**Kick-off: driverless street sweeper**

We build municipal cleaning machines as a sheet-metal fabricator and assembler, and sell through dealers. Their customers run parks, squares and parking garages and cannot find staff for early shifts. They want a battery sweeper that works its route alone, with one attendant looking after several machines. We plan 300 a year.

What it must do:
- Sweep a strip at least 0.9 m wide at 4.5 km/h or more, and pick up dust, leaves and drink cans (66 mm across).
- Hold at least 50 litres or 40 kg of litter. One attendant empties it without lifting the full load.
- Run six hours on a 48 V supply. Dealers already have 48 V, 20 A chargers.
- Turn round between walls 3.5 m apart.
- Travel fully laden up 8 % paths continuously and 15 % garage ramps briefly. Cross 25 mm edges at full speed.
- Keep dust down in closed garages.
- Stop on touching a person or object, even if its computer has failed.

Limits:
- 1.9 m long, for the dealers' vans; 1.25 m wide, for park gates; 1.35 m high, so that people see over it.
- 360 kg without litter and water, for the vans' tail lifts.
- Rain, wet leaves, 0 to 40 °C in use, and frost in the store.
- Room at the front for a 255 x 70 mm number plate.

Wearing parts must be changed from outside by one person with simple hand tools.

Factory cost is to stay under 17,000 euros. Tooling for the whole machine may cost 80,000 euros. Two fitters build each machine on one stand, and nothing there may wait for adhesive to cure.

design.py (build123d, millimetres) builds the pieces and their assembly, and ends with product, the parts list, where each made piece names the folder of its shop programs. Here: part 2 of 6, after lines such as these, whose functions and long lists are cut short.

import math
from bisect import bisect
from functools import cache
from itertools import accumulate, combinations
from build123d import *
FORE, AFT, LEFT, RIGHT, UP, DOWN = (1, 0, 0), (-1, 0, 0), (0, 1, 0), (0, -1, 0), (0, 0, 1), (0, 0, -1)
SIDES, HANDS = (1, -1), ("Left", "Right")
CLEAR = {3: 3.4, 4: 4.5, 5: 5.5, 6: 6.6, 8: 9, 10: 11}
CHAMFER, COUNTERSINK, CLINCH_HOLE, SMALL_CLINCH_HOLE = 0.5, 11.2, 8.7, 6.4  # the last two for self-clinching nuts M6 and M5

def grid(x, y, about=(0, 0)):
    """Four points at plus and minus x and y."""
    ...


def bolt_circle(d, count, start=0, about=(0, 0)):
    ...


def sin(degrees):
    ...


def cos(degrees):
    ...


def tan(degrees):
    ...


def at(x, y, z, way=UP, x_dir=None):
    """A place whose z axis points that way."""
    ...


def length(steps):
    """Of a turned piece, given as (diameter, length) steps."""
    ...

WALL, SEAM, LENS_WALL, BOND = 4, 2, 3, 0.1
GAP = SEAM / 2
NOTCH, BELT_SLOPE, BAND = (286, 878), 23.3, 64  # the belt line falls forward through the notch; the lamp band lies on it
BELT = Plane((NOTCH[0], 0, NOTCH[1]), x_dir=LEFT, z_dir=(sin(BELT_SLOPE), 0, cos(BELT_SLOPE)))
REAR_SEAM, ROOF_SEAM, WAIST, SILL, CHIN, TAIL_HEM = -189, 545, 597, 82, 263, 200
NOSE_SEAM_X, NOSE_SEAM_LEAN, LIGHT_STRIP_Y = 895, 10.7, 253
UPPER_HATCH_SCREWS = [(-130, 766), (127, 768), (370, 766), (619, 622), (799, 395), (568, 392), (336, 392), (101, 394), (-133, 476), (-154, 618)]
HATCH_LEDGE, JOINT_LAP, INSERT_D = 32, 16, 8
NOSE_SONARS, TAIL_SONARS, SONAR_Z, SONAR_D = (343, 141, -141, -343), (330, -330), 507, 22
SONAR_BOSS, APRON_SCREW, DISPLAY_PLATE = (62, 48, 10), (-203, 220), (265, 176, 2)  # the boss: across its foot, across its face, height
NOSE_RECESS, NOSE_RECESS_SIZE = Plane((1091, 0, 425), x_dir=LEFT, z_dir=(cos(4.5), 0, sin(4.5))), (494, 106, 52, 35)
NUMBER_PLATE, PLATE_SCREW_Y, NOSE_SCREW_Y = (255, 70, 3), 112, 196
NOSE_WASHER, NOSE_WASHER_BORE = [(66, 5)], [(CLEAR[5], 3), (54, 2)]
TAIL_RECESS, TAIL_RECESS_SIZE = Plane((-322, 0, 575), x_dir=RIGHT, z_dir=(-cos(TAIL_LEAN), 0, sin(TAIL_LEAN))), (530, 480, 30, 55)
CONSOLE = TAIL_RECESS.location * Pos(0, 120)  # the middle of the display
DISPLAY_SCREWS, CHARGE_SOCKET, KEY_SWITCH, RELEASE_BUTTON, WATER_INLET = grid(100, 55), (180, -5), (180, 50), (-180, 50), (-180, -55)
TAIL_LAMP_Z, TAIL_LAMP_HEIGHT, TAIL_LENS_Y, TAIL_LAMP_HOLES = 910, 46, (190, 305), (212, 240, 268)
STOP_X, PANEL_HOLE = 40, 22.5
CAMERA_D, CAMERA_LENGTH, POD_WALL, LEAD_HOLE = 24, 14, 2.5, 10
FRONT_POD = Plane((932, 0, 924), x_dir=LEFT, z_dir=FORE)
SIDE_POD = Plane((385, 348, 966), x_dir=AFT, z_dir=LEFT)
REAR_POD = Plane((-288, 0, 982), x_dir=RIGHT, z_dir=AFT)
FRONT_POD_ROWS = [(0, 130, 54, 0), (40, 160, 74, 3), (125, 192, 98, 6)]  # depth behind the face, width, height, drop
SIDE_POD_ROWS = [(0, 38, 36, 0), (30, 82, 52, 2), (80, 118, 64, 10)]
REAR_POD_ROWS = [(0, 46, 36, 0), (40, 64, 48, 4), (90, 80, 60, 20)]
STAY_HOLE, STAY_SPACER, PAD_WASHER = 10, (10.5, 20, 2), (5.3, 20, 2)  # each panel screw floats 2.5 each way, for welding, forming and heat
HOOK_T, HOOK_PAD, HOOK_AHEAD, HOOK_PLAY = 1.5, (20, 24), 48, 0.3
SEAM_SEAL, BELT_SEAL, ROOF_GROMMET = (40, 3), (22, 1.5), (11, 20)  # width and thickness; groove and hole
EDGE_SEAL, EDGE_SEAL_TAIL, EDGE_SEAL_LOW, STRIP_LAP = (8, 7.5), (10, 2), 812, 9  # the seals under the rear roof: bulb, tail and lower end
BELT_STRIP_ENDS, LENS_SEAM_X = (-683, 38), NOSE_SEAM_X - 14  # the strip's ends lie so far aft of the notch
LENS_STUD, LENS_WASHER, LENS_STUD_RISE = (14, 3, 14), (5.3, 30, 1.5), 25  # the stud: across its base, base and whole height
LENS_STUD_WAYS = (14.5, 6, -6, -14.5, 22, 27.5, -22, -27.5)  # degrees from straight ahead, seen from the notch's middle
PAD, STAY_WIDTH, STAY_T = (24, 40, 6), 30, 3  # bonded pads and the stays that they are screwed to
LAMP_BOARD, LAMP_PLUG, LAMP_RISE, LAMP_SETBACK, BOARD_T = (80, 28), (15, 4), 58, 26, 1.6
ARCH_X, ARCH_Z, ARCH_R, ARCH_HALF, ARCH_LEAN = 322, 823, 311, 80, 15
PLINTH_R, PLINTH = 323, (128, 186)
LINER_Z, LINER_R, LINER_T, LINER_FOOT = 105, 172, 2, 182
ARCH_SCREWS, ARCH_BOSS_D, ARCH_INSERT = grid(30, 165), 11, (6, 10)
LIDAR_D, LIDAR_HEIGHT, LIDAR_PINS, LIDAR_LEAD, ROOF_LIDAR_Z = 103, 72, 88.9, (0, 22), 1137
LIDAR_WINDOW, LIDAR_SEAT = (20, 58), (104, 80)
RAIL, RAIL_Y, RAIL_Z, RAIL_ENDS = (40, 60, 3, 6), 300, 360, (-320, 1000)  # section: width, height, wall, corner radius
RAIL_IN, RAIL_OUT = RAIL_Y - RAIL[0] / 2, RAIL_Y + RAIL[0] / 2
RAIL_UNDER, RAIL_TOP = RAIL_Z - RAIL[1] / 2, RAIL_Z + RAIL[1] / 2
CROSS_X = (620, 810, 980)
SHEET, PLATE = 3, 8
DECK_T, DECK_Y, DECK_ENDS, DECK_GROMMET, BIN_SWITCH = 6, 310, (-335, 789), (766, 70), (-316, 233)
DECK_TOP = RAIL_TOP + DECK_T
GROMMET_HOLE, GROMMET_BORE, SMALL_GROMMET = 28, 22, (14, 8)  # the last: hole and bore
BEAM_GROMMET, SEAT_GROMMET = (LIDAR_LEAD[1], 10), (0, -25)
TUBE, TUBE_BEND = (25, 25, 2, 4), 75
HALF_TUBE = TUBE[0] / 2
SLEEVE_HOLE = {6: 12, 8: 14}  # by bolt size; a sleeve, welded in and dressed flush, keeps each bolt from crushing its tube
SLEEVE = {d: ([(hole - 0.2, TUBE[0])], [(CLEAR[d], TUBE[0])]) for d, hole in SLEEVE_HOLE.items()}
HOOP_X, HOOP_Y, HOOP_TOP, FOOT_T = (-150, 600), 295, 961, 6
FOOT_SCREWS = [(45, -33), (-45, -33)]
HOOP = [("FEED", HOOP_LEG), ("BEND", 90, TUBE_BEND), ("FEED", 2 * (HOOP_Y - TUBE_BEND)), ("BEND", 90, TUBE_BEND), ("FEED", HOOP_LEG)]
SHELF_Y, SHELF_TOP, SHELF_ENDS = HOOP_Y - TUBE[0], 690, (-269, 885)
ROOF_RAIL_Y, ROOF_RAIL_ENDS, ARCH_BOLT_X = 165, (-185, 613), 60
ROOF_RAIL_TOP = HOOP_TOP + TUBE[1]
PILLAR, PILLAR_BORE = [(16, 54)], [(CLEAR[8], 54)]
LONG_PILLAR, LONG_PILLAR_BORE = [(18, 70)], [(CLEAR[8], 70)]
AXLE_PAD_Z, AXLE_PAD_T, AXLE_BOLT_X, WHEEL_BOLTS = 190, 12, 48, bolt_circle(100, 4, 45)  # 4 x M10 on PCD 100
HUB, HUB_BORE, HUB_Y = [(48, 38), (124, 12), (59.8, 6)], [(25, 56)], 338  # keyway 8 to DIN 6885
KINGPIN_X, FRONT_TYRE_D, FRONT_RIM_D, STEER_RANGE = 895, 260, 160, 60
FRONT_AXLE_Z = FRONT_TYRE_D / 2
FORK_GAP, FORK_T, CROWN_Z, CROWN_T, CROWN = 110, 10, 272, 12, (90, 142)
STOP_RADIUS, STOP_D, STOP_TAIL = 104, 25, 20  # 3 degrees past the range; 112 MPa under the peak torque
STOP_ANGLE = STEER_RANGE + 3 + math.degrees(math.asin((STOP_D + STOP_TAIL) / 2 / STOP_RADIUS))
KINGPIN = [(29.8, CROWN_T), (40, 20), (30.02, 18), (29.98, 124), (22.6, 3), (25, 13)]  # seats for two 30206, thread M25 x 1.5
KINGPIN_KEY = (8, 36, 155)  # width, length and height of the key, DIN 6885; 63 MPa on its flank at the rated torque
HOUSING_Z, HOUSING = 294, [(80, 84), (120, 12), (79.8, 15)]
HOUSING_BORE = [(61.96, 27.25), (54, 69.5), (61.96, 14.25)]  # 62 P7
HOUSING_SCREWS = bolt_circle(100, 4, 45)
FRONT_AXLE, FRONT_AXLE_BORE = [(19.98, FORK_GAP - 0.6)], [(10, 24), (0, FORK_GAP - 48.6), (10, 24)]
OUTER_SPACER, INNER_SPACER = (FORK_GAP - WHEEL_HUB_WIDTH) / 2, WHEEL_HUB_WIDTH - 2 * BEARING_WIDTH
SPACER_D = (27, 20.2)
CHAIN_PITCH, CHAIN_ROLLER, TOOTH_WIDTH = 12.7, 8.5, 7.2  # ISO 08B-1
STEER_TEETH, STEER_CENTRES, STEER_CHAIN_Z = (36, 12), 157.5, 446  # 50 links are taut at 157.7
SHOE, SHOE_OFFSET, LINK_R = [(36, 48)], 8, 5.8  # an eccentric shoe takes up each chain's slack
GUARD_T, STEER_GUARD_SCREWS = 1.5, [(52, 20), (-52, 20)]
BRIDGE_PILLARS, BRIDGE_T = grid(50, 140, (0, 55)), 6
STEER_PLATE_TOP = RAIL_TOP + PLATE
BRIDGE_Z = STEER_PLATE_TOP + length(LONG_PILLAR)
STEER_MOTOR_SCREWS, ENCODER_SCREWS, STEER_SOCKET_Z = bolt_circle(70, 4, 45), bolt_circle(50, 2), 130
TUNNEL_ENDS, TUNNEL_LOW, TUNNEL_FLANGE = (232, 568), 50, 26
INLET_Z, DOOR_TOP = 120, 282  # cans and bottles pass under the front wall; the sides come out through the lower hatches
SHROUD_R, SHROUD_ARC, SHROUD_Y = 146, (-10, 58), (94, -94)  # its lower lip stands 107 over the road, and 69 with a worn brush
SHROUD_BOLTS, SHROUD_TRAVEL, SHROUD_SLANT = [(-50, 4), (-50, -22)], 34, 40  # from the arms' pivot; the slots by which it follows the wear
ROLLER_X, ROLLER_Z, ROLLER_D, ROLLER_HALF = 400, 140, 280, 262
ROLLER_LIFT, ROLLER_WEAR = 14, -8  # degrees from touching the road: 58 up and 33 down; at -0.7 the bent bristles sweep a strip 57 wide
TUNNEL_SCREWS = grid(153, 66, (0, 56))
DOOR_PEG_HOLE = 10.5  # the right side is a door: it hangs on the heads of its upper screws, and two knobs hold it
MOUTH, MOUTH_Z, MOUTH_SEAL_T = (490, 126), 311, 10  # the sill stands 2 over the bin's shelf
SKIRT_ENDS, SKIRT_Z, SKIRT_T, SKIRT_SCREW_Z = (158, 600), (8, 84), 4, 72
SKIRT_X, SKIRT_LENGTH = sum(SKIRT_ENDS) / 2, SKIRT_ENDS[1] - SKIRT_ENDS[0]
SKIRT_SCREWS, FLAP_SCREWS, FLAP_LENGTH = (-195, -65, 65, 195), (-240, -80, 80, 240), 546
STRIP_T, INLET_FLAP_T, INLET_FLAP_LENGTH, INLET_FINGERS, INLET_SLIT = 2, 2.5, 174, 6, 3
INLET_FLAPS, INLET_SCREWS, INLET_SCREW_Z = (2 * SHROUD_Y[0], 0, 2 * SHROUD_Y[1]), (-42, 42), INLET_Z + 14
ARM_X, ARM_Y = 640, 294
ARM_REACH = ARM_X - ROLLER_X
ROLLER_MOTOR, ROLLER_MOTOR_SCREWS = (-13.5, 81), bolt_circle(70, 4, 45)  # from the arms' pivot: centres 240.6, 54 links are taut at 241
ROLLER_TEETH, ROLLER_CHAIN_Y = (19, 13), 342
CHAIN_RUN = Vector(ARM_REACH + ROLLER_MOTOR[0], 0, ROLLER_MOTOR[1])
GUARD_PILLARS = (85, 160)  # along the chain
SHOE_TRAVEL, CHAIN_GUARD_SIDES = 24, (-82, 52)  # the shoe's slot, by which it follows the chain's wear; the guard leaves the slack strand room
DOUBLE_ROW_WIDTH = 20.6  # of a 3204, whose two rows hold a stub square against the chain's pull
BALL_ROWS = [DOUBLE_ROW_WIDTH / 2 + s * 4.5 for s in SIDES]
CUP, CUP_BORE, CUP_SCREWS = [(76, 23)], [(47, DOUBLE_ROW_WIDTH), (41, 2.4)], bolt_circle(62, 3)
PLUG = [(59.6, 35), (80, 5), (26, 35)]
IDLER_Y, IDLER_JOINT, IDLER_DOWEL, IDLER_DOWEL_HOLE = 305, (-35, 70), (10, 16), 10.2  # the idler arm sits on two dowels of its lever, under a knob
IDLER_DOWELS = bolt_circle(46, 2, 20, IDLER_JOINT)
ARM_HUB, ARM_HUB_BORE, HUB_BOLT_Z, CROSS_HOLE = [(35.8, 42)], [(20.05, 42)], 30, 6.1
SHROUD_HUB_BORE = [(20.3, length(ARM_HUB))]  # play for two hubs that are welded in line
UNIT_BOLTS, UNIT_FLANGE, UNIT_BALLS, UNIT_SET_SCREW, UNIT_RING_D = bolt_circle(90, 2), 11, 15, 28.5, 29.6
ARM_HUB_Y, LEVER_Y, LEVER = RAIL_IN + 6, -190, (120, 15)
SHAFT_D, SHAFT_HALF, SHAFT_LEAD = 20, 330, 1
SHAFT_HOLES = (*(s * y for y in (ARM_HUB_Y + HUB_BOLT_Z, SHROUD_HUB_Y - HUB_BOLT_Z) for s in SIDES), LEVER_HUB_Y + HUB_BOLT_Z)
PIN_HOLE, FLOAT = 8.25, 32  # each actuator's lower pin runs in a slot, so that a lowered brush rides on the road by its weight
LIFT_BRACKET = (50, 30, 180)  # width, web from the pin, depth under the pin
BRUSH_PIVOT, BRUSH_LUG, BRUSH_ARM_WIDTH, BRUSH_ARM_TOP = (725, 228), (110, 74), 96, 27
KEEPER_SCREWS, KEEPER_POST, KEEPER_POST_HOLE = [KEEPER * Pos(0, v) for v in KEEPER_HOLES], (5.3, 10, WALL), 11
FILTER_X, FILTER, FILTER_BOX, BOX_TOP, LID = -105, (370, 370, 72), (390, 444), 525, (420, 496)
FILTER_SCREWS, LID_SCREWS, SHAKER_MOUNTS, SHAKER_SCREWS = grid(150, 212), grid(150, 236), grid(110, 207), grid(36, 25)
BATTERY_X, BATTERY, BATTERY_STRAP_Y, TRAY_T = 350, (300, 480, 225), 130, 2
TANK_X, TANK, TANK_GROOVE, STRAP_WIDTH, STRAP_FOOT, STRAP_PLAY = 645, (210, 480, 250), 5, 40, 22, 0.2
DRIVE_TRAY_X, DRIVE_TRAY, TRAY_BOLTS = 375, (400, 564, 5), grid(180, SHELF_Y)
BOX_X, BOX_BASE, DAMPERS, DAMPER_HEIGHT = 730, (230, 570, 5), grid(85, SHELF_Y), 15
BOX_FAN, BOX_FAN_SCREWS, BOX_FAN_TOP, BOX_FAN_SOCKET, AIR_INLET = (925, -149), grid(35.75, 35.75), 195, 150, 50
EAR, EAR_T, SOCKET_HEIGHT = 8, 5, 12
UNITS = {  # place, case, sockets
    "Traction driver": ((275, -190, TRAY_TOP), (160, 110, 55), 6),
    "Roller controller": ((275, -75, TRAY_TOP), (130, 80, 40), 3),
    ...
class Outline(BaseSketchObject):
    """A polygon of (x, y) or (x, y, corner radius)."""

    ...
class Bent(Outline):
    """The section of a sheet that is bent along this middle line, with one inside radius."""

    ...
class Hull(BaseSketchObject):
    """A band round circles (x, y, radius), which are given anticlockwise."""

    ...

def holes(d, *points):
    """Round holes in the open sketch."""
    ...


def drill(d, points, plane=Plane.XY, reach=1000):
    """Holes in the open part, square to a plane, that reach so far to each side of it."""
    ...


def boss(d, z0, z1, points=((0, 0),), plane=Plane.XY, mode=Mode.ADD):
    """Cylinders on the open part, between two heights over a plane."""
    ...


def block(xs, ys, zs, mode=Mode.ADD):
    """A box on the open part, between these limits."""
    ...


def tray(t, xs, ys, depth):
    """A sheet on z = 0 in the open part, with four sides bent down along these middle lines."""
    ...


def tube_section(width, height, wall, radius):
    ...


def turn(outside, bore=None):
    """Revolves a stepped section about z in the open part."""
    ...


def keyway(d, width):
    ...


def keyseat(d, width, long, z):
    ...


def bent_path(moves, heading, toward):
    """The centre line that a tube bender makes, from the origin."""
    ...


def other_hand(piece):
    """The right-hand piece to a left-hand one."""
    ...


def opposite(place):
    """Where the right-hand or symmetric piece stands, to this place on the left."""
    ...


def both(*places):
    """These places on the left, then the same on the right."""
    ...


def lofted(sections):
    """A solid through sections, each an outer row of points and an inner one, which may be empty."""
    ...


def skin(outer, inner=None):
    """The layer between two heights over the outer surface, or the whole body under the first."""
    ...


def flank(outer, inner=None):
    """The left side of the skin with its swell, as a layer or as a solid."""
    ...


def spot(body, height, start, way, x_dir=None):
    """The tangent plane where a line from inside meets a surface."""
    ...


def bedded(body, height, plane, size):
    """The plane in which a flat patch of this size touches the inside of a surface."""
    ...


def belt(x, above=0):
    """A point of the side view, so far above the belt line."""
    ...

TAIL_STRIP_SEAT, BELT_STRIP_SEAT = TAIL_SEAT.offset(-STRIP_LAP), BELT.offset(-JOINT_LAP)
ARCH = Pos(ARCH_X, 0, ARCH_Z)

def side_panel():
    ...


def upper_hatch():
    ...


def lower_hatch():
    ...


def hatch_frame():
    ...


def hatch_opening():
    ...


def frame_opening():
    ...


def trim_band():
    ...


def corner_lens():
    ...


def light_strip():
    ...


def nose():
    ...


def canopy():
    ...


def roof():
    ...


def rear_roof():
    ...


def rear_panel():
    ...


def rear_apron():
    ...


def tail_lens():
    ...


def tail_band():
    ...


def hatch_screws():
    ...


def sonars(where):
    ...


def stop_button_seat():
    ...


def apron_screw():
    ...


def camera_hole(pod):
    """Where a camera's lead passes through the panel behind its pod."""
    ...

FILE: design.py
def bedded_rim(plane, height, rim):
    """The plane in which these points of a flat rim touch the inside of a layer of the skin."""
    return plane.offset(min(plane.to_local_coords(spot(skin, height, plane.from_local_coords(p), plane.z_dir).origin).Z for p in rim))


@cache
def lens_studs():
    """Four on the light strip and two on each corner lens, just over the nose strip."""
    ways = [BELT.x_dir * sin(a) - BELT.y_dir * cos(a) for a in LENS_STUD_WAYS]
    seats = [spot(skin, -WALL, BELT.offset(LENS_STUD_RISE).origin, way) for way in ways]
    return [bedded_rim(Plane(p.origin, x_dir=BELT.z_dir.cross(p.z_dir), z_dir=p.z_dir), -WALL, bolt_circle(LENS_STUD[0], 12)) for p in seats]


@cache
def lens_washers():
    """The lower rim of each bears on the inside of the nose strip."""
    return [bedded_rim(seat, -2 * WALL - BOND, bolt_circle(LENS_WASHER[1], 12)[7:]).location for seat in lens_studs()]


STAYS = {  # the surface and the line to the fixing; a point and the normal of the frame's face; the leg's length; what holds the panel
    "Shoulder stay": (flank, -WALL, (-108, 0, 840), LEFT, (HOOP_X[0] + HALF_TUBE, 0, 0), FORE, 70, "pad"),
    "Belt stay": (flank, -2 * WALL - BOND, (660, 0, 586), LEFT, (HOOP_X[1] + HALF_TUBE, 0, 0), FORE, 125, "screw"),
    "Waist stay": (flank, -2 * WALL - BOND, (255, 0, 306), LEFT, (0, 0, DECK_TOP), UP, 165, "screw"),
    "Cheek stay": (flank, -WALL, (896, 0, 438), LEFT, (0, 0, STEER_PLATE_TOP), UP, 130, "pad"),
    "Roof stay": (skin, -WALL, (485, 208, WAIST), UP, (0, ROOF_RAIL_Y + HALF_TUBE, 0), LEFT, 45, "pad"),
    "Tail stay": (skin, -WALL, (-245, 0, 730), LEFT, (0, 0, SHELF_TOP), UP, 115, "pad"),
    "Button stay": (skin, -WALL, (STOP_X, 122, WAIST), UP, (0, ROOF_RAIL_Y - HALF_TUBE, 0), RIGHT, 50, "pad"),  # bears a blow on the stop button
    "Rear roof stay": (skin, -WALL, (-157, 122, WAIST), UP, (0, ROOF_RAIL_Y - HALF_TUBE, 0), RIGHT, 30, "screw"),
    "Canopy stay": (skin, -WALL, (870, 0, 729), LEFT, (0, 0, SHELF_TOP), UP, 125, "screw"),
    "Canopy rest": (skin, -WALL, (590, 208, WAIST), UP, (0, ROOF_RAIL_Y + HALF_TUBE, 0), LEFT, 45, "hook"),
}


@cache
def stay_seat(name):
    """Where a stay's pad meets the inside of a panel, or a stay without a pad meets its spacer."""
    body, height, start, way, _, normal, _, kind = STAYS[name]
    across = Vector(normal).cross(spot(body, height, start, way, FORE).z_dir)
    tangent = spot(body, height, start, way, across)
    return bedded(body, height, tangent, (PAD[0] - 1, PAD[1] - 2)) if kind == "pad" else bedded(body, height, tangent, (18, 18)).offset(-STAY_SPACER[2])


@cache
def stay_layout(name):
    """A stay's place, with the origin at its bend and x along its leg, and its screw hole in the plane of its section."""
    seat, (*_, face, normal, _, kind) = stay_seat(name), STAYS[name]
    normal, hole = Vector(normal), seat.origin - seat.z_dir * (PAD[2] * (kind == "pad") + STAY_T / 2)
    rise = (hole - Vector(face)).dot(normal) - STAY_T / 2
    corner = hole - seat.y_dir * rise / seat.y_dir.dot(normal)
    place = Plane(corner, x_dir=seat.z_dir - normal * seat.z_dir.dot(normal), z_dir=normal)
    hole = place.to_local_coords(hole)
    return place, Vector(hole.X, hole.Z)


def stay_places(name):
    place = stay_layout(name)[0]
    return [place.location, opposite(place) * Rot(0, 0, 180)]


def outer_screw(name):
    """On the outside of a panel or of a hatch's ledge, over a stay that has no pad"""
    seat, (body, height, *_) = stay_seat(name), STAYS[name]
    return Plane(spot(body, height + WALL, seat.origin, seat.z_dir, FORE).origin, x_dir=seat.x_dir, z_dir=seat.z_dir)


def ledge_screws():
    return [outer_screw("Belt stay"), outer_screw("Waist stay")]


def make_stay(name):
    """An angle that is welded to the frame, its foot tangent to the shell"""
    hole, (*_, leg, _) = stay_layout(name)[1], STAYS[name]
    with BuildPart() as part:
        with BuildSketch(Plane.XZ):
            Bent(STAY_T, (-leg, 0), (0, 0), hole + hole.normalized() * 12)
        extrude(amount=STAY_WIDTH / 2, both=True)
        drill(STAY_HOLE, [(0, 0)], Plane((hole.X, 0, hole.Y), z_dir=(-hole.Y, 0, hole.X)), STAY_T)
    return part.part


def make_bond_pad():
    with BuildPart() as part:
        with BuildSketch():
            RectangleRounded(*PAD[:2], 3)
            holes(5)
        extrude(amount=-PAD[2])
    return part.part


def canopy_way():
    """Forward along the canopy's rests, as it slides off them."""
    along = stay_seat("Canopy rest").x_dir
    return along * math.copysign(1, along.X)


@cache
def hook_seat():
    rest = stay_seat("Canopy rest")
    return bedded(skin, -WALL, spot(skin, -WALL, rest.origin + canopy_way() * HOOK_AHEAD, rest.z_dir, canopy_way().cross(rest.z_dir)), HOOK_PAD)


def make_canopy_hook():
    """Bonded under the canopy's rear edge, it slides under a rest"""
    under = stay_seat("Canopy rest").offset(-STAY_T - HOOK_PLAY - HOOK_T / 2).origin
    tip, knee = (hook_seat().to_local_coords(under + canopy_way() * s) for s in (-3, STAY_WIDTH / 2 + 5))
    with BuildPart() as part:
        with BuildSketch(Plane.YZ):
            Bent(HOOK_T, (tip.Y, tip.Z), (knee.Y, knee.Z), (-HOOK_PAD[1] / 2, -HOOK_T / 2), (HOOK_PAD[1] / 2, -HOOK_T / 2))
        extrude(amount=HOOK_PAD[0] / 2, both=True)
    return part.part


def recessed(floor, size, wall=0):
    """The body with a recess in it, to the outside of the sheet or, with a wall, to its inside."""
    with BuildPart() as room:
        for height in (0, 44):
            grow = height / tan(size[3]) + wall * tan(size[3] / 2)
            with BuildSketch(floor.offset(height - wall)):
                RectangleRounded(size[0] + 2 * grow, size[1] + 2 * grow, size[2] + grow)
        loft(ruled=True)
        fillet(room.faces().sort_by(Axis(floor.origin, floor.z_dir))[0].edges(), WALL + wall)
    with BuildPart() as body:
        add(skin(-wall))
        add(room.part, mode=Mode.SUBTRACT)
        fillet(body.faces().sort_by(SortBy.AREA)[-1].inner_wires()[0].edges(), 2 * WALL + 2 - wall)
    return body.part


@cache
def make_left_side_panel():
    with BuildPart() as part:
        side_panel().blank()
        extrude(hatch_opening(), 200, both=True, mode=Mode.SUBTRACT)
        side_panel().drill(SONAR_D, sonars("flank"))
    return part.part


@cache
def make_left_upper_hatch():
    with BuildPart() as part:
        upper_hatch().blank()
        upper_hatch().countersink(hatch_screws()[:len(UPPER_HATCH_SCREWS)])
    return part.part


@cache
def make_left_lower_hatch():
    with BuildPart() as part:
        lower_hatch().blank()
        lower_hatch().countersink(hatch_screws()[len(UPPER_HATCH_SCREWS):])
    return part.part


@cache
def make_left_hatch_frame():
    """Bonded behind the side panel: the ledge of both hatches, with their threaded inserts"""
    with BuildPart() as part:
        hatch_frame().blank()
        extrude(frame_opening(), 200, both=True, mode=Mode.SUBTRACT)
        hatch_frame().drill(INSERT_D, hatch_screws())
        hatch_frame().countersink(ledge_screws())
    return part.part


@cache
def make_left_trim_band():
    with BuildPart() as part:
        trim_band().blank()
    return part.part


@cache
def make_left_corner_lens():
    with BuildPart() as part:
        corner_lens().blank()
    return part.part


@cache
def make_left_tail_lens():
    with BuildPart() as part:
        tail_lens().blank()
    return part.part


def make_right_side_panel():
    return other_hand(make_left_side_panel())


def make_right_upper_hatch():
    return other_hand(make_left_upper_hatch())


def make_right_lower_hatch():
    return other_hand(make_left_lower_hatch())


def make_right_hatch_frame():
    return other_hand(make_left_hatch_frame())


def make_right_trim_band():
    return other_hand(make_left_trim_band())


def make_right_corner_lens():
    return other_hand(make_left_corner_lens())


def make_right_tail_lens():
    return other_hand(make_left_tail_lens())


def make_light_strip():
    with BuildPart() as part:
        light_strip().blank()
    return part.part


def make_tail_band():
    with BuildPart() as part:
        tail_band().blank()
    return part.part


NOSE_SCREWS = [NOSE_RECESS.location * Pos(s * y, 0) for y in (NOSE_SCREW_Y, PLATE_SCREW_Y) for s in SIDES]


def make_nose():
    with BuildPart() as part:
        nose().blank(recessed(NOSE_RECESS, NOSE_RECESS_SIZE) - recessed(NOSE_RECESS, NOSE_RECESS_SIZE, WALL))
        nose().drill(SONAR_D, sonars("nose"))
        nose().drill(CLEAR[5], NOSE_SCREWS)
    return part.part


def make_canopy():
    with BuildPart() as part:
        canopy().blank()
        canopy().countersink(both(outer_screw("Canopy stay")))
        canopy().drill(LEAD_HOLE, [camera_hole(FRONT_POD)], 20)
    return part.part


def roof_grommets():
    """Round the four pillars of the arch, then round the lidar's lead."""
    return [Pos(spot(skin, 0, (ARCH_X + x, y, WAIST), UP, FORE).origin) for x, y in (*grid(ARCH_BOLT_X, ROOF_RAIL_Y), (0, 205))]


def roof_holes():
    """Diameters and places: stop button, grommets, camera leads."""
    return [(PANEL_HOLE, [stop_button_seat()]), (ROOF_GROMMET[1], roof_grommets()), (LEAD_HOLE, both(camera_hole(SIDE_POD)))]


def make_roof():
    with BuildPart() as part:
        roof().blank()
        for d, places in roof_holes():
            roof().drill(d, places, 20)
    return part.part


def lining(t, starts, ways):
    """A strip on the inside of the skin, where a fan of lines meets it. Each start is x, z and how far the strip presses there."""
    sections = []
    for way in ways:
        row = [(spot(skin, -WALL, (x, 0, z), way, BELT.z_dir.cross(way)), press) for x, z, press in starts]
        sections.append([[p.origin + way * (press - depth) / way.dot(p.z_dir) for p, press in row] for depth in (0, t)])
    with BuildPart() as part:
        add(lofted(sections))
    return part.part


def make_seam_seal():
    """Stuck under the roof's edge, it makes the seam a gutter; its lip presses under the canopy"""
    (width, t), low = SEAM_SEAL, BAND + BELT_SEAL[0] / 2
    starts = [(*belt(ROOF_SEAM + s * width / 2, low), press) for s, press in ((-1, 0), (0, 0), (1, 0.7))]
    return lining(t, starts, [Vector(0, cos(a), sin(a)) for a in range(0, 181, 4)])


@cache
def belt_lining():
    width, t = BELT_SEAL
    starts = [(*belt(NOTCH[0] + 50, BAND + s * width / 2), 0) for s in SIDES]
    return lining(t, starts, [BELT.x_dir * cos(a) - BELT.y_dir * 2 * sin(a) for a in range(0, 181, 4)])


def weather_strip(xs, ys):
    """Each trim band and lens has a length of its own, which stands up behind the rim of roof or canopy and turns water out"""
    with BuildPart() as part:
        add(belt_lining())
        block(xs, ys, (0, 1200), Mode.INTERSECT)
    return part.part


def make_weather_strip():
    return weather_strip((LENS_SEAM_X, 1200), (-LIGHT_STRIP_Y, LIGHT_STRIP_Y))


def make_corner_seal(side):
    return weather_strip((LENS_SEAM_X, 1200), (side * LIGHT_STRIP_Y, side * 600))


def make_band_seal(side):
    return weather_strip((0, LENS_SEAM_X), (0, side * 600))


def make_shoulder_seal(side):
    """Stuck behind a side panel's top edge, it stands up behind the rear roof"""
    width, t = BELT_SEAL
    with BuildPart() as part:
        add(skin(-WALL, -WALL - t))
        block((TAIL_STRIP_SEAT.origin.X + EDGE_SEAL[0], NOTCH[0]), (0, side * 600), (NOTCH[1] - width / 2, NOTCH[1] + width / 2), Mode.INTERSECT)
        split(bisect_by=BELT_STRIP_SEAT.offset(-EDGE_SEAL[0]), keep=Keep.BOTTOM)
    return part.part


def edge_seal(seat, start):
    """Its tail is stuck under a strip in one length over the crown, and the rear roof squeezes its bulb by a fifth. The hollow is left out"""
    (bulb, height), (tail, t), under = EDGE_SEAL, EDGE_SEAL_TAIL, -2 * WALL - BOND
    with BuildPart() as strip:
        add(seat.location.inverse() * skin(0, under))
        block((-700, 700), (start - 10, 700), (0, 2 * tail), Mode.INTERSECT)
    with BuildPart() as part:
        add(seat.location.inverse() * skin(under - t + height, under - t))
        block((-600, 600), (start, 600), (-bulb, tail), Mode.INTERSECT)
        add(strip.part, mode=Mode.SUBTRACT)
    return part.part


def make_roof_seal():
    return edge_seal(BELT_STRIP_SEAT, BELT_STRIP_ENDS[1] + GAP)


def make_tail_seal():
    return edge_seal(TAIL_STRIP_SEAT, EDGE_SEAL_LOW - WAIST)


def make_rear_roof():
    with BuildPart() as part:
        rear_roof().blank()
        rear_roof().countersink(both(outer_screw("Rear roof stay")))
    return part.part


def rear_panel_holes():
    """Diameters and places: what stands beside the display, its lead and screws, lamps, camera lead."""
    return [(PANEL_HOLE, [CONSOLE * Pos(*p) for p in (CHARGE_SOCKET, KEY_SWITCH, RELEASE_BUTTON, WATER_INLET, (0, 0))]),
            (CLEAR[4], [CONSOLE * Pos(*p) for p in DISPLAY_SCREWS]),
            (24, both(*[spot(skin, 0, (ARCH_X, y, TAIL_LAMP_Z), AFT) for y in TAIL_LAMP_HOLES])), (LEAD_HOLE, [camera_hole(REAR_POD)])]


@cache
def tail_layer():
    """The recess runs down rear panel and apron to the bin, whose hoop stands in it."""
    return recessed(TAIL_RECESS, TAIL_RECESS_SIZE) - recessed(TAIL_RECESS, TAIL_RECESS_SIZE, WALL)


def make_rear_panel():
    with BuildPart() as part:
        rear_panel().blank(tail_layer())
        for d, places in rear_panel_holes():
            rear_panel().drill(d, places, 20)
    return part.part


def make_rear_apron():
    with BuildPart() as part:
        rear_apron().blank(tail_layer())
        rear_apron().drill(SONAR_D, sonars("tail"))
        rear_apron().drill(KEEPER_POST_HOLE, KEEPER_SCREWS)
        rear_apron().countersink(both(apron_screw()))
    return part.part


@cache
def make_left_sonar_boss():
    """Stands on a rear corner and holds its sensor."""
    foot, face, height = SONAR_BOSS
    with BuildPart() as part:
        with BuildSketch(Plane.XZ.rotated((0, 0, 150))):
            Outline((0, -height), (foot - face / 2, -height), (face / 2, height, 4), (0, height))
        revolve()
        add(sonars("tail")[0].location.inverse() * skin(0), mode=Mode.SUBTRACT)
        drill(SONAR_D + 0.2, [(0, 0)])
    return part.part


def make_right_sonar_boss():
    return other_hand(make_left_sonar_boss())


def belt_strip(ys, along):
    """A length of the band behind the belt line. Each is bonded to one panel only, and the next panel lies loose on it"""
    with BuildPart() as part:
        add(BELT_STRIP_SEAT.location.inverse() * skin(-WALL - BOND, -2 * WALL - BOND))
        block(ys, along, (0, 2 * JOINT_LAP), Mode.INTERSECT)
    return part.part


@cache
def make_left_belt_strip():
    """Joins the trim band to the side panel; the nose slides on over its front end."""
    return belt_strip((0, 600), BELT_STRIP_ENDS)


def make_right_belt_strip():
    return other_hand(make_left_belt_strip())


def make_nose_strip():
    """The three lenses are clamped to it from inside."""
    return belt_strip((-600, 600), (-1200, BELT_STRIP_ENDS[0] - 2 * SEAM))


def make_roof_strip():
    """Under the roof's rear edge; the rear roof lies on it."""
    return belt_strip((-600, 600), (BELT_STRIP_ENDS[1] + GAP, 1200))


def make_tail_strip():
    """Bonded behind rear panel and apron, it joins them and backs their seam with the sides and the rear roof"""
    with BuildPart() as part:
        add(TAIL_STRIP_SEAT.location.inverse() * skin(-WALL - BOND, -2 * WALL - BOND))
        block((-600, 600), (TAIL_HEM + 4 - WAIST, 600), (0, 2 * JOINT_LAP), Mode.INTERSECT)
        for screw in both(apron_screw()):
            drill(INSERT_D, [(0, 0)], Plane(TAIL_STRIP_SEAT.location.inverse() * screw), 3 * WALL)
    return part.part


def pod_body(rows, wall=0):
    """A pod as one solid; with a wall, the room inside it and the camera's hole."""
    with BuildPart() as body:
        for depth, width, height, drop in rows:
            with BuildSketch(Plane.XY.offset(-max(depth, wall))):
                with Locations((0, -drop)):
                    RectangleRounded(width - 2 * wall, height - 2 * wall, 0.47 * min(width, height) - wall)
        loft()
        if wall:
            boss(CAMERA_D + 0.2, -2 * wall, 0)
    return body.part


def pod(face, rows):
    """A hollow blister on the skin, for a camera."""
    with BuildPart() as part:
        add(pod_body(rows))
        add(pod_body(rows, POD_WALL), mode=Mode.SUBTRACT)
        add(face.location.inverse() * skin(0), mode=Mode.SUBTRACT)
    return part.part


def make_front_pod():
    return pod(FRONT_POD, FRONT_POD_ROWS)


def make_rear_pod():
    return pod(REAR_POD, REAR_POD_ROWS)


@cache
def make_left_pod():
    return pod(SIDE_POD, SIDE_POD_ROWS)


def make_right_pod():
    return other_hand(make_left_pod())


def arch_half_length(z):
    return ARCH_HALF + (ARCH_R - z) * tan(ARCH_LEAN)


@cache
def arch_body(wall=0):
    """The arch with its plinth as one solid; with a wall, the room inside it."""
    low = 150
    with BuildPart() as plinth:
        with BuildSketch(Plane.XY.offset(ARCH_R - 28)):
            RectangleRounded(PLINTH[0] + 10 - 2 * wall, PLINTH[1] + 10 - 2 * wall, 20 - wall)
        extrude(amount=50, taper=10)
        boss(2 * (PLINTH_R - wall), -200, 200, plane=Plane.YZ, mode=Mode.INTERSECT)
    with BuildPart() as body:
        with BuildSketch(Plane.XZ):
            Outline(*[(s * (arch_half_length(z) - wall / cos(ARCH_LEAN)), z) for s, z in ((-1, low), (1, low), (1, 400), (-1, 400))])
        extrude(amount=400, both=True)
        boss(2 * (ARCH_R - wall), -200, 200, plane=Plane.YZ, mode=Mode.INTERSECT)
        fillet(body.edges().filter_by(GeomType.ELLIPSE), 12 - wall)
        add(plinth.part)
    if wall:
        return body.part
    with BuildPart() as pockets:
        with BuildSketch(Plane.XY.offset(low)):
            with Locations((0, 260), (0, -260)):
                RectangleRounded(112, 210, 48)
        extrude(amount=200)
        drill(2 * ARCH_R - 3, [(0, 0)], Plane.YZ)
    return body.part - pockets.part


def arch_openings():
    """The passage under the arch and the lidar's hole."""
    with BuildPart() as room:
        boss(2 * LINER_R, -200, 200, [(0, LINER_Z)], Plane.YZ)
        with Locations((0, 0, ARCH_R - 10)):
            Cone(LIDAR_D / 2 + 3, LIDAR_D / 2 + 1, 60)
    return room.part


def arch_hollow():
    """The room inside the arch, but for four cored bosses that stand on the liner's feet"""
    with BuildPart() as bosses:
        with Locations(*[(*p, LINER_FOOT_Z + LINER_T) for p in ARCH_SCREWS]):
            Cone(ARCH_BOSS_D / 2, ARCH_BOSS_D / 2 + 0.6, 60, align=(Align.CENTER, Align.CENTER, Align.MIN))
            Cone(2.8, 1.8, 60, align=(Align.CENTER, Align.CENTER, Align.MIN), mode=Mode.SUBTRACT)
            Cone(ARCH_INSERT[0] / 2 + 0.16, ARCH_INSERT[0] / 2 - 0.04, 2 * ARCH_INSERT[1], mode=Mode.SUBTRACT)
    return arch_body(WALL) - bosses.part


def make_lidar_arch():
    """Screwed to its liner, with which it lifts off the roof."""
    with BuildPart() as part:
        add(arch_body())
        add(arch_hollow(), mode=Mode.SUBTRACT)
        add(arch_openings(), mode=Mode.SUBTRACT)
        add(ARCH.inverse() * skin(0), mode=Mode.SUBTRACT)
    return part.part


LINER_FOOT_Z = ROOF_RAIL_TOP + length(PILLAR) - ARCH_Z
LINER_SLOPE = 42


def liner_line():
    """The middle line of the liner's section."""
    apex, z = LINER_Z + (LINER_R + LINER_T / 2) / cos(LINER_SLOPE), LINER_FOOT_Z + LINER_T / 2
    knee = (apex - z) / tan(LINER_SLOPE)
    return [(-LINER_FOOT, z), (-knee, z), (0, apex), (knee, z), (LINER_FOOT, z)]


def make_arch_liner():
    """The steel bow that carries the lidar and closes the arch from below."""
    line = liner_line()
    tangent = [(s * (LINER_R + LINER_T / 2) * sin(LINER_SLOPE), LINER_Z + (LINER_R + LINER_T / 2) * cos(LINER_SLOPE)) for s in (-1, 1)]
    laps = [(Vector(a) + Vector(b)) / 2 for a, b in zip(tangent, line[1::2])]
    with BuildPart() as part:
        with BuildSketch(Plane.YZ):
            Bent(LINER_T, *line[:2], tangent[0])
            Bent(LINER_T, laps[0], line[2], laps[1], r=LINER_R)
            Bent(LINER_T, tangent[1], *line[3:])
        extrude(amount=150, both=True)
        with BuildSketch():
            Outline(*[(s * x, s * y, r) for s in SIDES for x, y, r in ((97, -LINER_FOOT, 5), (97, -138, 0), (71, 0, 680), (97, 138, 0), (97, LINER_FOOT, 5))])
        extrude(amount=400, both=True, mode=Mode.INTERSECT)
        drill(CLEAR[8], grid(ARCH_BOLT_X, ROOF_RAIL_Y))
        drill(CLEAR[5], ARCH_SCREWS)
        drill(14, [(0, 0)])
    return part.part


def lidar_holes(plane=Plane.XY):
    """For the lidar's 1/4-20 screw, its two pins and its lead."""
    drill(6.8, [(0, 0)], plane, 5)
    drill(4.2, bolt_circle(LIDAR_PINS, 2), plane, 5)
    drill(13, [LIDAR_LEAD], plane, 5)


def make_lidar_seat():
    """A channel that stands on the liner"""
    y = LIDAR_SEAT[1] / 2
    foot = ARCH_Z + LINER_Z + math.sqrt((LINER_R + LINER_T) ** 2 - (y - SHEET / 2) ** 2) - ROOF_LIDAR_Z
    with BuildPart() as part:
        with BuildSketch(Plane.YZ):
            Bent(SHEET, (-y, foot), (-y, -SHEET / 2), (y, -SHEET / 2), (y, foot))
        extrude(amount=LIDAR_SEAT[0] / 2, both=True)
        drill(SMALL_GROMMET[0], [SEAT_GROMMET], Plane.XZ)
        lidar_holes()
    return part.part


def make_number_plate():
    with BuildPart() as part:
        with BuildSketch():
            RectangleRounded(*NUMBER_PLATE[:2], 10)
            holes(CLEAR[5], (PLATE_SCREW_Y, 0), (-PLATE_SCREW_Y, 0))
        extrude(amount=NUMBER_PLATE[2])
    return part.part


def make_display_plate():
    with BuildPart() as part:
        with BuildSketch():
            RectangleRounded(*DISPLAY_PLATE[:2], 6)
            holes(PANEL_HOLE)
            holes(CLEAR[4], *DISPLAY_SCREWS)
        extrude(amount=DISPLAY_PLATE[2])
    return part.part


def make_nose_washer():
    with BuildPart() as part:
        turn(NOSE_WASHER, NOSE_WASHER_BORE)
    return part.part


def make_lamp_holder():
    """Bonded under a lens, it holds a lamp board behind it and spreads its heat"""
    t, top, half = 1.5, LAMP_RISE + LAMP_BOARD[1] / 2, LAMP_BOARD[0] / 2
    with BuildPart() as part:
        with BuildSketch(Plane.YZ):
            Bent(t, (-8, -t / 2), (10, -t / 2), (10, -LAMP_SETBACK - t / 2), (top, -LAMP_SETBACK - t / 2))
        extrude(amount=10, both=True)
        block((-half, half), (top - LAMP_BOARD[1], top), (-LAMP_SETBACK - t, -LAMP_SETBACK))
    return part.part


def make_lamp_board():
    with BuildPart() as part:
        with BuildSketch():
            Rectangle(*LAMP_BOARD)
        extrude(amount=BOARD_T)
    return part.part


# ================================================================ Base frame and upper frame

def make_frame_rail():
    with BuildPart() as part:
        with BuildSketch(Plane.YZ.offset(RAIL_ENDS[0])):
            tube_section(*RAIL)
        extrude(amount=RAIL_ENDS[1] - RAIL_ENDS[0])
    return part.part


def make_cross_member():
    with BuildPart() as part:
        with BuildSketch(Plane.YZ):
            tube_section(*RAIL)
        extrude(amount=RAIL_IN, both=True)
        drill(5.5, [(0, 0)], Plane.XY.offset(-RAIL[1] / 2), 10)  # vent
    return part.part


def strap_holes(x, size, ys):
    return [(x + s * (size[0] / 2 + STRAP_FOOT), y) for y in ys for s in SIDES]


STRAP_HOLES = strap_holes(BATTERY_X, BATTERY, (BATTERY_STRAP_Y, -BATTERY_STRAP_Y)) + strap_holes(TANK_X, TANK, (0,))
FEET = [Pos(x, s * HOOP_Y, DECK_TOP) * Rot(0, 0, 90 - 90 * s) for x in HOOP_X for s in SIDES]
FOOT_HOLES = [(x + dx, s * (HOOP_Y + dy)) for x in HOOP_X for s in SIDES for dx, dy in FOOT_SCREWS]


def make_deck():
    rear, front = DECK_ENDS
    with BuildPart() as part:
        with BuildSketch():
            with Locations(((rear + front) / 2, 0)):
                RectangleRounded(front - rear, 2 * DECK_Y, 5)
            with Locations((FILTER_X, 0)):
                RectangleRounded(FILTER[0] + 3, FILTER[1] + 3, 4, mode=Mode.SUBTRACT)
                holes(6, *FILTER_SCREWS, *SHAKER_MOUNTS)
            holes(6, *STRAP_HOLES, *FOOT_HOLES)
            holes(12, BIN_SWITCH)
            holes(GROMMET_HOLE, DECK_GROMMET)
        extrude(amount=DECK_T)
    return part.part


def make_axle_post():
    with BuildPart() as part:
        with BuildSketch(Plane.YZ):
            tube_section(*RAIL)
        extrude(amount=RAIL_UNDER - AXLE_PAD_Z - PLATE)
    return part.part


def make_axle_foot():
    with BuildPart() as part:
        with BuildSketch():
            RectangleRounded(2 * AXLE_BOLT_X + 32, 54, 8)
            holes(CLEAR[10], (AXLE_BOLT_X, 0), (0, 0), (-AXLE_BOLT_X, 0))  # the middle one drains the post
        extrude(amount=PLATE)
    return part.part


def make_pivot_plate():
    """Hangs from a rail and carries the pivots of the roller arms and of a brush arm."""
    x, z = BRUSH_PIVOT[0] - ARM_X, BRUSH_PIVOT[1] - ROLLER_Z
    top = RAIL_Z + 15 - ROLLER_Z
    with BuildPart() as part:
        with BuildSketch(Plane.XZ):
            Outline((-60, -30, 26), (56, -30, 20), (x + 45, 50, 20), (x + 60, top, 5), (x - 30, top, 5), (x - 30, 30, 25), (-60, 30, 26))
            holes(SHAFT_D + 8)
            holes(CLEAR[10], *UNIT_BOLTS)
            holes(20.1, (x, z))
        extrude(amount=PLATE / 2, both=True)
    return part.part


def make_lift_bracket():
    width, web, depth = LIFT_BRACKET
    y, x = (width - SHEET) / 2, web - SHEET / 2
    with BuildPart() as part:
        with BuildSketch(Plane.XY.offset(-depth)):
            Bent(SHEET, (-14, -y), (x, -y), (x, y), (-14, y))
        extrude(amount=depth + 16)
        drill(PIN_HOLE, [(0, 0)], Plane.XZ)
    return part.part


def make_hoop():
    with BuildPart() as part:
        with BuildSketch():
            tube_section(*TUBE)
        sweep(path=bent_path(HOOP, UP, LEFT))
    return part.part

def make_hoop_foot():
    with BuildPart() as part:
        with BuildSketch():
            Outline((-54, -44, 8), (54, -44, 8), (54, 16, 8), (-54, 16, 8))
            holes(CLEAR[6], (0, 0), *FOOT_SCREWS)
        extrude(amount=FOOT_T)
    return part.part


def make_shelf_rail():
    with BuildPart() as part:
        with BuildSketch(Plane.YZ.offset(SHELF_ENDS[0])):
            tube_section(*TUBE)
        extrude(amount=SHELF_ENDS[1] - SHELF_ENDS[0])
        drill(SLEEVE_HOLE[6], [(DRIVE_TRAY_X + x, 0) for x, _ in TRAY_BOLTS[:2]] + [(BOX_X + x, 0) for x, _ in DAMPERS[:2]])
    return part.part


def make_roof_rail():
    with BuildPart() as part:
        with BuildSketch(Plane.YZ.offset(ROOF_RAIL_ENDS[0])):
            tube_section(*TUBE)
        extrude(amount=ROOF_RAIL_ENDS[1] - ROOF_RAIL_ENDS[0])
        drill(SLEEVE_HOLE[8], [(ARCH_X + s * ARCH_BOLT_X, 0) for s in SIDES])
    return part.part


def make_nose_bracket():
    """Drawn about the point of the steering plate's top that lies under the nose's recess."""
    floor = Plane(NOSE_RECESS.origin - Vector(NOSE_RECESS.origin.X, 0, STEER_PLATE_TOP), x_dir=LEFT, z_dir=NOSE_RECESS.z_dir)
    middle = floor.offset(-WALL - SHEET / 2)
    knee, top = (middle.from_local_coords((0, v)) for v in ((SHEET / 2 - middle.origin.Z) / middle.y_dir.Z, 20))
    with BuildPart() as part:
        with BuildSketch(Plane.XZ):
            Bent(SHEET, (-120, SHEET / 2), (knee.X, knee.Z), (top.X, top.Z))
        extrude(amount=NOSE_SCREW_Y + 16, both=True)
        drill(SMALL_CLINCH_HOLE, [(s * y, 0) for y in (NOSE_SCREW_Y, PLATE_SCREW_Y) for s in SIDES], floor, 12)
    return part.part


def make_pillar():
    with BuildPart() as part:
        turn(PILLAR, PILLAR_BORE)
    return part.part


def make_long_pillar():
    with BuildPart() as part:
        turn(LONG_PILLAR, LONG_PILLAR_BORE)
    return part.part


def make_small_sleeve():
    with BuildPart() as part:
        turn(*SLEEVE[6])
    return part.part


def make_large_sleeve():
    with BuildPart() as part:
        turn(*SLEEVE[8])
    return part.part


def make_wheel_hub():
    with BuildPart() as part:
        turn(HUB, HUB_BORE)
        keyway(25, 8)
        drill(10, WHEEL_BOLTS)
    return part.part


# ================================================================ Steering but for the wheel

def pitch_radius(teeth):
    return CHAIN_PITCH / 2 / sin(180 / teeth)


def shoe_place(teeth, centres, x, side, outside):
    """Of a shoe's bolt, from the large sprocket toward the small one. The strands are drawn straight and the shoe backed off"""
    large, small = map(pitch_radius, teeth)
    leave = side * math.degrees(math.acos((large - small) / centres))
    away = (LINK_R + 0.3 + SHOE[0][0] / 2 - SHOE_OFFSET) * (1 if outside else -1)
    return Pos(x, (large + away - x * cos(leave)) / sin(leave)) * Rot(0, 0, leave + 180 * outside)


def make_chain_shoe():
    """Turned about its bolt, it pushes a strand aside by up to twice its offset."""
    with BuildPart() as part:
        turn(SHOE)
        drill(CLEAR[8], [(SHOE_OFFSET, 0)])
    return part.part


STEER_SHOE = Rot(0, 0, 90) * shoe_place(STEER_TEETH, STEER_CENTRES, 128, 1, outside=True)
ROLLER_SHOE = shoe_place(ROLLER_TEETH, CHAIN_RUN.length, 122, -1, outside=False)
STOP_POSTS = [(-STOP_RADIUS * cos(STOP_ANGLE), s * STOP_RADIUS * sin(STOP_ANGLE)) for s in SIDES]


def unit_holes(name, about=0):
    (x, y, _), size, _ = UNITS[name]
    return [(x - about + s * (size[0] / 2 + EAR), y) for s in SIDES]


def make_steering_plate():
    with BuildPart() as part:
        with BuildSketch():
            RectangleRounded(CROSS_X[2] - CROSS_X[1] + 20, 2 * DECK_Y, 8)
            holes(HOUSING[-1][0] + 0.4)
            holes(CLEAR[8], *HOUSING_SCREWS)
            holes(8, *BRIDGE_PILLARS)
            holes(4, *unit_holes("Pump", KINGPIN_X))
            with Locations((BOX_FAN[0] - KINGPIN_X, BOX_FAN[1])):
                holes(AIR_INLET)
                holes(4, *BOX_FAN_SCREWS)
        extrude(amount=PLATE)
    return part.part


def make_stop_post():
    with BuildPart() as part:
        with BuildSketch(Plane.YZ):
            Circle(STOP_D / 2)
        extrude(amount=RAIL_TOP - CROWN_Z)
    return part.part


def make_kingpin_housing():
    with BuildPart() as part:
        turn(HOUSING, HOUSING_BORE)
        drill(8, HOUSING_SCREWS)
    return part.part


def make_kingpin():
    with BuildPart() as part:
        turn(KINGPIN)
        keyseat(30, *KINGPIN_KEY)
    return part.part


def make_fork_crown():
    x, y = CROWN[0] / 2, CROWN[1] / 2
    half = [(x, y, 10), (-x, y, 10), (-x, STOP_TAIL / 2, 15), (-STOP_RADIUS - 10, STOP_TAIL / 2, 4)]
    with BuildPart() as part:
        with BuildSketch():
            Outline(*half, *[(a, -b, r) for a, b, r in half[::-1]])
            holes(KINGPIN[0][0] + 0.3)
        extrude(amount=CROWN_T)
    return part.part


def make_fork_leg():
    top, half = CROWN_Z - FRONT_AXLE_Z, CROWN[0] / 2 - 7
    with BuildPart() as part:
        with BuildSketch(Plane.XZ):
            Outline((-22, -24, 20), (22, -24, 20), (half, top), (-half, top))
            holes(CLEAR[10])
        extrude(amount=FORK_T / 2, both=True)
    return part.part


def make_front_axle():
    with BuildPart() as part:
        turn(FRONT_AXLE, FRONT_AXLE_BORE)
    return part.part


def make_outer_spacer():
    with BuildPart() as part:
        turn([(SPACER_D[0], OUTER_SPACER)], [(SPACER_D[1], OUTER_SPACER)])
    return part.part


def make_inner_spacer():
    with BuildPart() as part:
        turn([(SPACER_D[0], INNER_SPACER)], [(SPACER_D[1], INNER_SPACER)])
    return part.part


def make_steering_bridge():
    """Carries the steering motor and, over the kingpin, the angle sensor."""
    (x, front), (_, rear) = BRIDGE_PILLARS[0], BRIDGE_PILLARS[-1]
    with BuildPart() as part:
        with BuildSketch():
            with Locations((0, (front + rear) / 2)):
                RectangleRounded(2 * x + 28, front - rear + 28, 14)
            holes(CLEAR[8], *BRIDGE_PILLARS, STEER_SHOE.position)
            holes(5, *STEER_GUARD_SCREWS)
            holes(30.3)
            holes(4, *ENCODER_SCREWS)
            with Locations((0, STEER_CENTRES)):
                holes(50.3)
                holes(CLEAR[6], *STEER_MOTOR_SCREWS)
        extrude(amount=BRIDGE_T)
    return part.part


def make_steering_guard():
    """Lies on the bridge and closes in the chain; it lifts off over the motor."""
    (_, front), (_, rear) = BRIDGE_PILLARS[0], BRIDGE_PILLARS[-1]
    with BuildPart() as part:
        tray(GUARD_T, (-85, 85), (rear - 17, front + 17), BRIDGE_Z + BRIDGE_T - STEER_PLATE_TOP - 5)
        with BuildSketch():
            Hull((0, 0, 34), (0, STEER_CENTRES, 42.5))
        extrude(amount=GUARD_T, mode=Mode.SUBTRACT)
        drill(17, [*BRIDGE_PILLARS, STEER_SHOE.position])
        drill(CLEAR[5], STEER_GUARD_SCREWS)
    return part.part


# ================================================================ Tunnel and roller but for the skirts

def tunnel_wall(mouth):
    """Its outer face lies at x = 0, its flanges point to +x."""
    y, low = RAIL_IN - SHEET / 2, TUNNEL_LOW if mouth else INLET_Z
    with BuildPart() as part:
        with BuildSketch(Plane.XY.offset(low)):
            Bent(SHEET, (TUNNEL_FLANGE, -y), (SHEET / 2, -y), (SHEET / 2, y), (TUNNEL_FLANGE, y))
        extrude(amount=RAIL_TOP - low)
        drill(CLINCH_HOLE, [(ROLLER_X - x - TUNNEL_ENDS[0], ROLLER_Z + z) for x, z in TUNNEL_SCREWS[::2]], Plane.XZ)
        drill(CLINCH_HOLE, [(y, SKIRT_SCREW_Z) for y in FLAP_SCREWS] if mouth else [(flap + y, INLET_SCREW_Z) for flap in INLET_FLAPS for y in INLET_SCREWS], Plane.YZ)
        with BuildSketch(Plane.YZ):
            if mouth:
                with Locations((0, MOUTH_Z)):
                    RectangleRounded(*MOUTH, 15)
            else:
                with Locations(*[(y, low) for y in SHROUD_Y]):
                    SlotOverall(170, PLATE + 4, rotation=90)  # for the shroud's ribs
        extrude(amount=SHEET, mode=Mode.SUBTRACT)
    return part.part


def make_tunnel_front():
    return tunnel_wall(mouth=False)


def make_tunnel_rear():
    return tunnel_wall(mouth=True)


def make_roller_shroud():
    """Rises and falls with the roller, and is set 6 off the bristles as they wear. Litter leaves it backward, 32 to 24 degrees up, and clears the sill by 28 or more."""
    r, (low, high) = SHROUD_R + TRAY_T / 2, SHROUD_ARC
    first, last = ((r * cos(a) - lip * sin(a), r * sin(a) + lip * cos(a)) for a, lip in ((low, -8), (high, 20)))
    apex = r / cos((high - low) / 2)
    with BuildPart() as part:
        with BuildSketch(Plane.XZ):
            Bent(TRAY_T, first, (apex * cos((low + high) / 2), apex * sin((low + high) / 2)), last, r=SHROUD_R)
        extrude(amount=ROLLER_HALF + 8, both=True)
    return part.part


def make_shroud_rib():
    """Welded to the shroud's back; drawn about the arms' pivot."""
    way = Vector(cos(SHROUD_SLANT), sin(SHROUD_SLANT)) * SHROUD_TRAVEL
    with BuildPart() as part:
        with BuildSketch(Plane.XZ):
            Outline((-104, -22), (-86, -22, 10), (-48, -37, 15), (-12, -10, 12), (-12, 38, 12), (-104, 32))
            holes(2 * (SHROUD_R + TRAY_T), (-ARM_REACH, 0))
            with Locations(*[Vector(p) + way / 2 for p in SHROUD_BOLTS]):
                SlotCenterToCenter(SHROUD_TRAVEL, CLEAR[8], rotation=SHROUD_SLANT, mode=Mode.SUBTRACT)
        extrude(amount=PLATE / 2, both=True)
    return part.part


def make_shroud_lever():
    with BuildPart() as part:
        with BuildSketch(Plane.XZ):
            Hull((0, 0, 28), *[(*p, 12) for p in SHROUD_BOLTS])
            holes(ARM_HUB[0][0] + 0.3)
            holes(8, *SHROUD_BOLTS)
        extrude(amount=PLATE / 2, both=True)
    return part.part


def tunnel_side(upper_holes):
    """About the roller's axis; the slot follows the arms' swing."""
    (a, b), (c, d) = ((x - ROLLER_X for x in ends) for ends in (SKIRT_ENDS, TUNNEL_ENDS))
    low, step, top = (z - ROLLER_Z for z in (TUNNEL_LOW, SKIRT_Z[1] + 2, DOOR_TOP))
    with BuildPart() as part:
        with BuildSketch(Plane.XZ):
            Outline((a, low, 4), (b - 14, low, 4), (b, step, 4), (d, step, 10), (d, top, 14), (c, top, 14), (c, step, 20), (a, step, 4))
            swing = [(ARM_REACH * (1 - cos(t)), ARM_REACH * sin(t)) for t in (ROLLER_WEAR - 1, 0, ROLLER_LIFT + 2)]
            SlotArc(Edge.make_three_point_arc(*swing), PLUG[-1][0] + 6, mode=Mode.SUBTRACT)
            holes(upper_holes, *TUNNEL_SCREWS[:2])
            holes(CLEAR[6], *TUNNEL_SCREWS[2:])
            holes(CLINCH_HOLE, *[(SKIRT_X + x - ROLLER_X, SKIRT_SCREW_Z - ROLLER_Z) for x in SKIRT_SCREWS])
        extrude(amount=SHEET / 2, both=True)
    return part.part


def make_tunnel_side():
    return tunnel_side(CLEAR[6])


def make_brush_door():
    """With three knobs undone it comes off together with its skirt, the idler and the idler arm, and the brush slides out."""
    return tunnel_side(DOOR_PEG_HOLE)


def make_tunnel_cheek():
    """Closes the tunnel between a side and the rail."""
    with BuildPart() as part:
        with BuildSketch(Plane.XZ):
            RectangleRounded(TUNNEL_ENDS[1] - TUNNEL_ENDS[0], RAIL_UNDER - DOOR_TOP - 1, 4, align=(Align.CENTER, Align.MAX))
        extrude(amount=SHEET / 2, both=True)
    return part.part


def rubber_strip(long, screws, rake=0):
    """With slots, so that it can be lowered as it wears."""
    low, top = (z - SKIRT_SCREW_Z for z in SKIRT_Z)
    with BuildPart() as part:
        with BuildSketch(Plane.XZ):
            Outline((-long / 2, low), (long / 2 - rake, low), (long / 2, top), (-long / 2, top))
            with Locations(*[(x, 2) for x in screws]):
                SlotOverall(12, CLEAR[6], rotation=90, mode=Mode.SUBTRACT)
        extrude(amount=SKIRT_T / 2, both=True)
    return part.part


def clamp_strip(long, screws):
    with BuildPart() as part:
        with BuildSketch(Plane.XZ):
            RectangleRounded(long - 20, 22, 4)
            holes(CLEAR[6], *[(x, 0) for x in screws])
        extrude(amount=STRIP_T / 2, both=True)
    return part.part


def make_skirt():
    return rubber_strip(SKIRT_LENGTH, SKIRT_SCREWS, 28)


def make_flap():
    return rubber_strip(FLAP_LENGTH, FLAP_SCREWS)


def make_skirt_strip():
    return clamp_strip(SKIRT_LENGTH, SKIRT_SCREWS)


def make_flap_strip():
    return clamp_strip(FLAP_LENGTH, FLAP_SCREWS)


def make_inlet_flap():
    """Thin and slit into fingers, which leaves and cups push aside."""
    low, root, half = SKIRT_Z[0] - INLET_SCREW_Z, INLET_Z - INLET_SCREW_Z, INLET_FLAP_LENGTH / 2
    with BuildPart() as part:
        with BuildSketch(Plane.XZ):
            Outline((-half, low), (half, low), (half, 12), (-half, 12))
            with Locations((0, low)), GridLocations(INLET_FLAP_LENGTH / INLET_FINGERS, 0, INLET_FINGERS - 1, 1):
                Rectangle(INLET_SLIT, 2 * (root - low), mode=Mode.SUBTRACT)
            holes(CLEAR[6], *[(x, 0) for x in INLET_SCREWS])
        extrude(amount=INLET_FLAP_T / 2, both=True)
    return part.part


def make_inlet_strip():
    return clamp_strip(INLET_FLAP_LENGTH, INLET_SCREWS)


def cup_holes():
    with Locations((-ARM_REACH, 0)):
        holes(40)
        holes(6, *CUP_SCREWS)


def make_drive_arm():
    shoe = at(-ARM_REACH, 0, 0, LEFT, CHAIN_RUN) * ROLLER_SHOE
    new, worn = (Vector(p.X, p.Z) for p in (shoe.position, (shoe * Pos(SHOE_TRAVEL, 0)).position))
    with BuildPart() as part:
        with BuildSketch(Plane.XZ):
            Hull((-ARM_REACH, 0, 42), (0, 0, 30), (*ROLLER_MOTOR, 46), (worn.X, worn.Y, SHOE[0][0] / 2 + SHOE_OFFSET))
            holes(ARM_HUB[0][0] + 0.3)
            cup_holes()
            with Locations((-ARM_REACH, 0)):
                holes(8, *[(CHAIN_RUN.X * s / CHAIN_RUN.length, CHAIN_RUN.Z * s / CHAIN_RUN.length) for s in GUARD_PILLARS])
            SlotCenterPoint((new + worn) / 2, worn, CLEAR[8], mode=Mode.SUBTRACT)
            with Locations(ROLLER_MOTOR):
                holes(50.3)
                holes(CLEAR[6], *ROLLER_MOTOR_SCREWS)
        extrude(amount=PLATE / 2, both=True)
    return part.part


def make_idler_arm():
    with BuildPart() as part:
        with BuildSketch(Plane.XZ):
            Hull((-ARM_REACH, 0, 42), (*IDLER_JOINT, 35))
            cup_holes()
            holes(CLEAR[8], IDLER_JOINT)
            holes(IDLER_DOWEL_HOLE, *IDLER_DOWELS)
        extrude(amount=PLATE / 2, both=True)
    return part.part


def make_idler_lever():
    """Stays on the shaft when the idler arm is taken off; it ends ahead of the door."""
    with BuildPart() as part:
        with BuildSketch(Plane.XZ):
            Hull((0, 0, 28), *[(*p, 11) for p in IDLER_DOWELS])
            holes(ARM_HUB[0][0] + 0.3)
            holes(8, IDLER_JOINT)
            holes(IDLER_DOWEL[0], *IDLER_DOWELS)
        extrude(amount=PLATE / 2, both=True)
    return part.part


def make_lift_lever():
    """The rod raises the roller by pushing on the slot's lower end."""
    x, z = LEVER
    with BuildPart() as part:
        with BuildSketch(Plane.XZ):
            Hull((0, 0, 28), (x, z, 13), (x, z + FLOAT, 13))
            holes(ARM_HUB[0][0] + 0.3)
            with Locations((x, z + FLOAT / 2)):
                SlotCenterToCenter(FLOAT, PIN_HOLE, rotation=90, mode=Mode.SUBTRACT)
        extrude(amount=PLATE / 2, both=True)
    return part.part


def hub(bore):
    with BuildPart() as part:
        turn(ARM_HUB, bore)
        drill(CROSS_HOLE, [(0, HUB_BOLT_Z)], Plane.YZ)
    return part.part


def make_arm_hub():
    return hub(ARM_HUB_BORE)


def make_shroud_hub():
    return hub(SHROUD_HUB_BORE)


def make_torque_shaft():
    with BuildPart() as part:
        with BuildSketch(Plane.YZ):
            Circle(SHAFT_D / 2)
        extrude(amount=SHAFT_HALF, both=True)
        chamfer(part.edges().filter_by(GeomType.CIRCLE), SHAFT_LEAD)
        drill(CROSS_HOLE, [(x, 0) for x in SHAFT_HOLES])
    return part.part


def make_bearing_cup():
    with BuildPart() as part:
        turn(CUP, CUP_BORE)
        drill(CLEAR[6], CUP_SCREWS)
    return part.part


def make_roller_inner_ring():
    """With its two rows of balls, each drawn as a ring"""
    with BuildPart() as part:
        boss(28.6, 0, DOUBLE_ROW_WIDTH)
        for z in BALL_ROWS:
            boss(39.8, z - 2.95, z + 2.95)
        drill(20, [(0, 0)])
    return part.part


def make_roller_outer_ring():
    with BuildPart() as part:
        boss(CUP_BORE[0][0], 0, DOUBLE_ROW_WIDTH)
        drill(29.2, [(0, 0)])
        with Locations(*[(0, 0, z) for z in BALL_ROWS]):
            Cylinder(20, 6, mode=Mode.SUBTRACT)
    return part.part
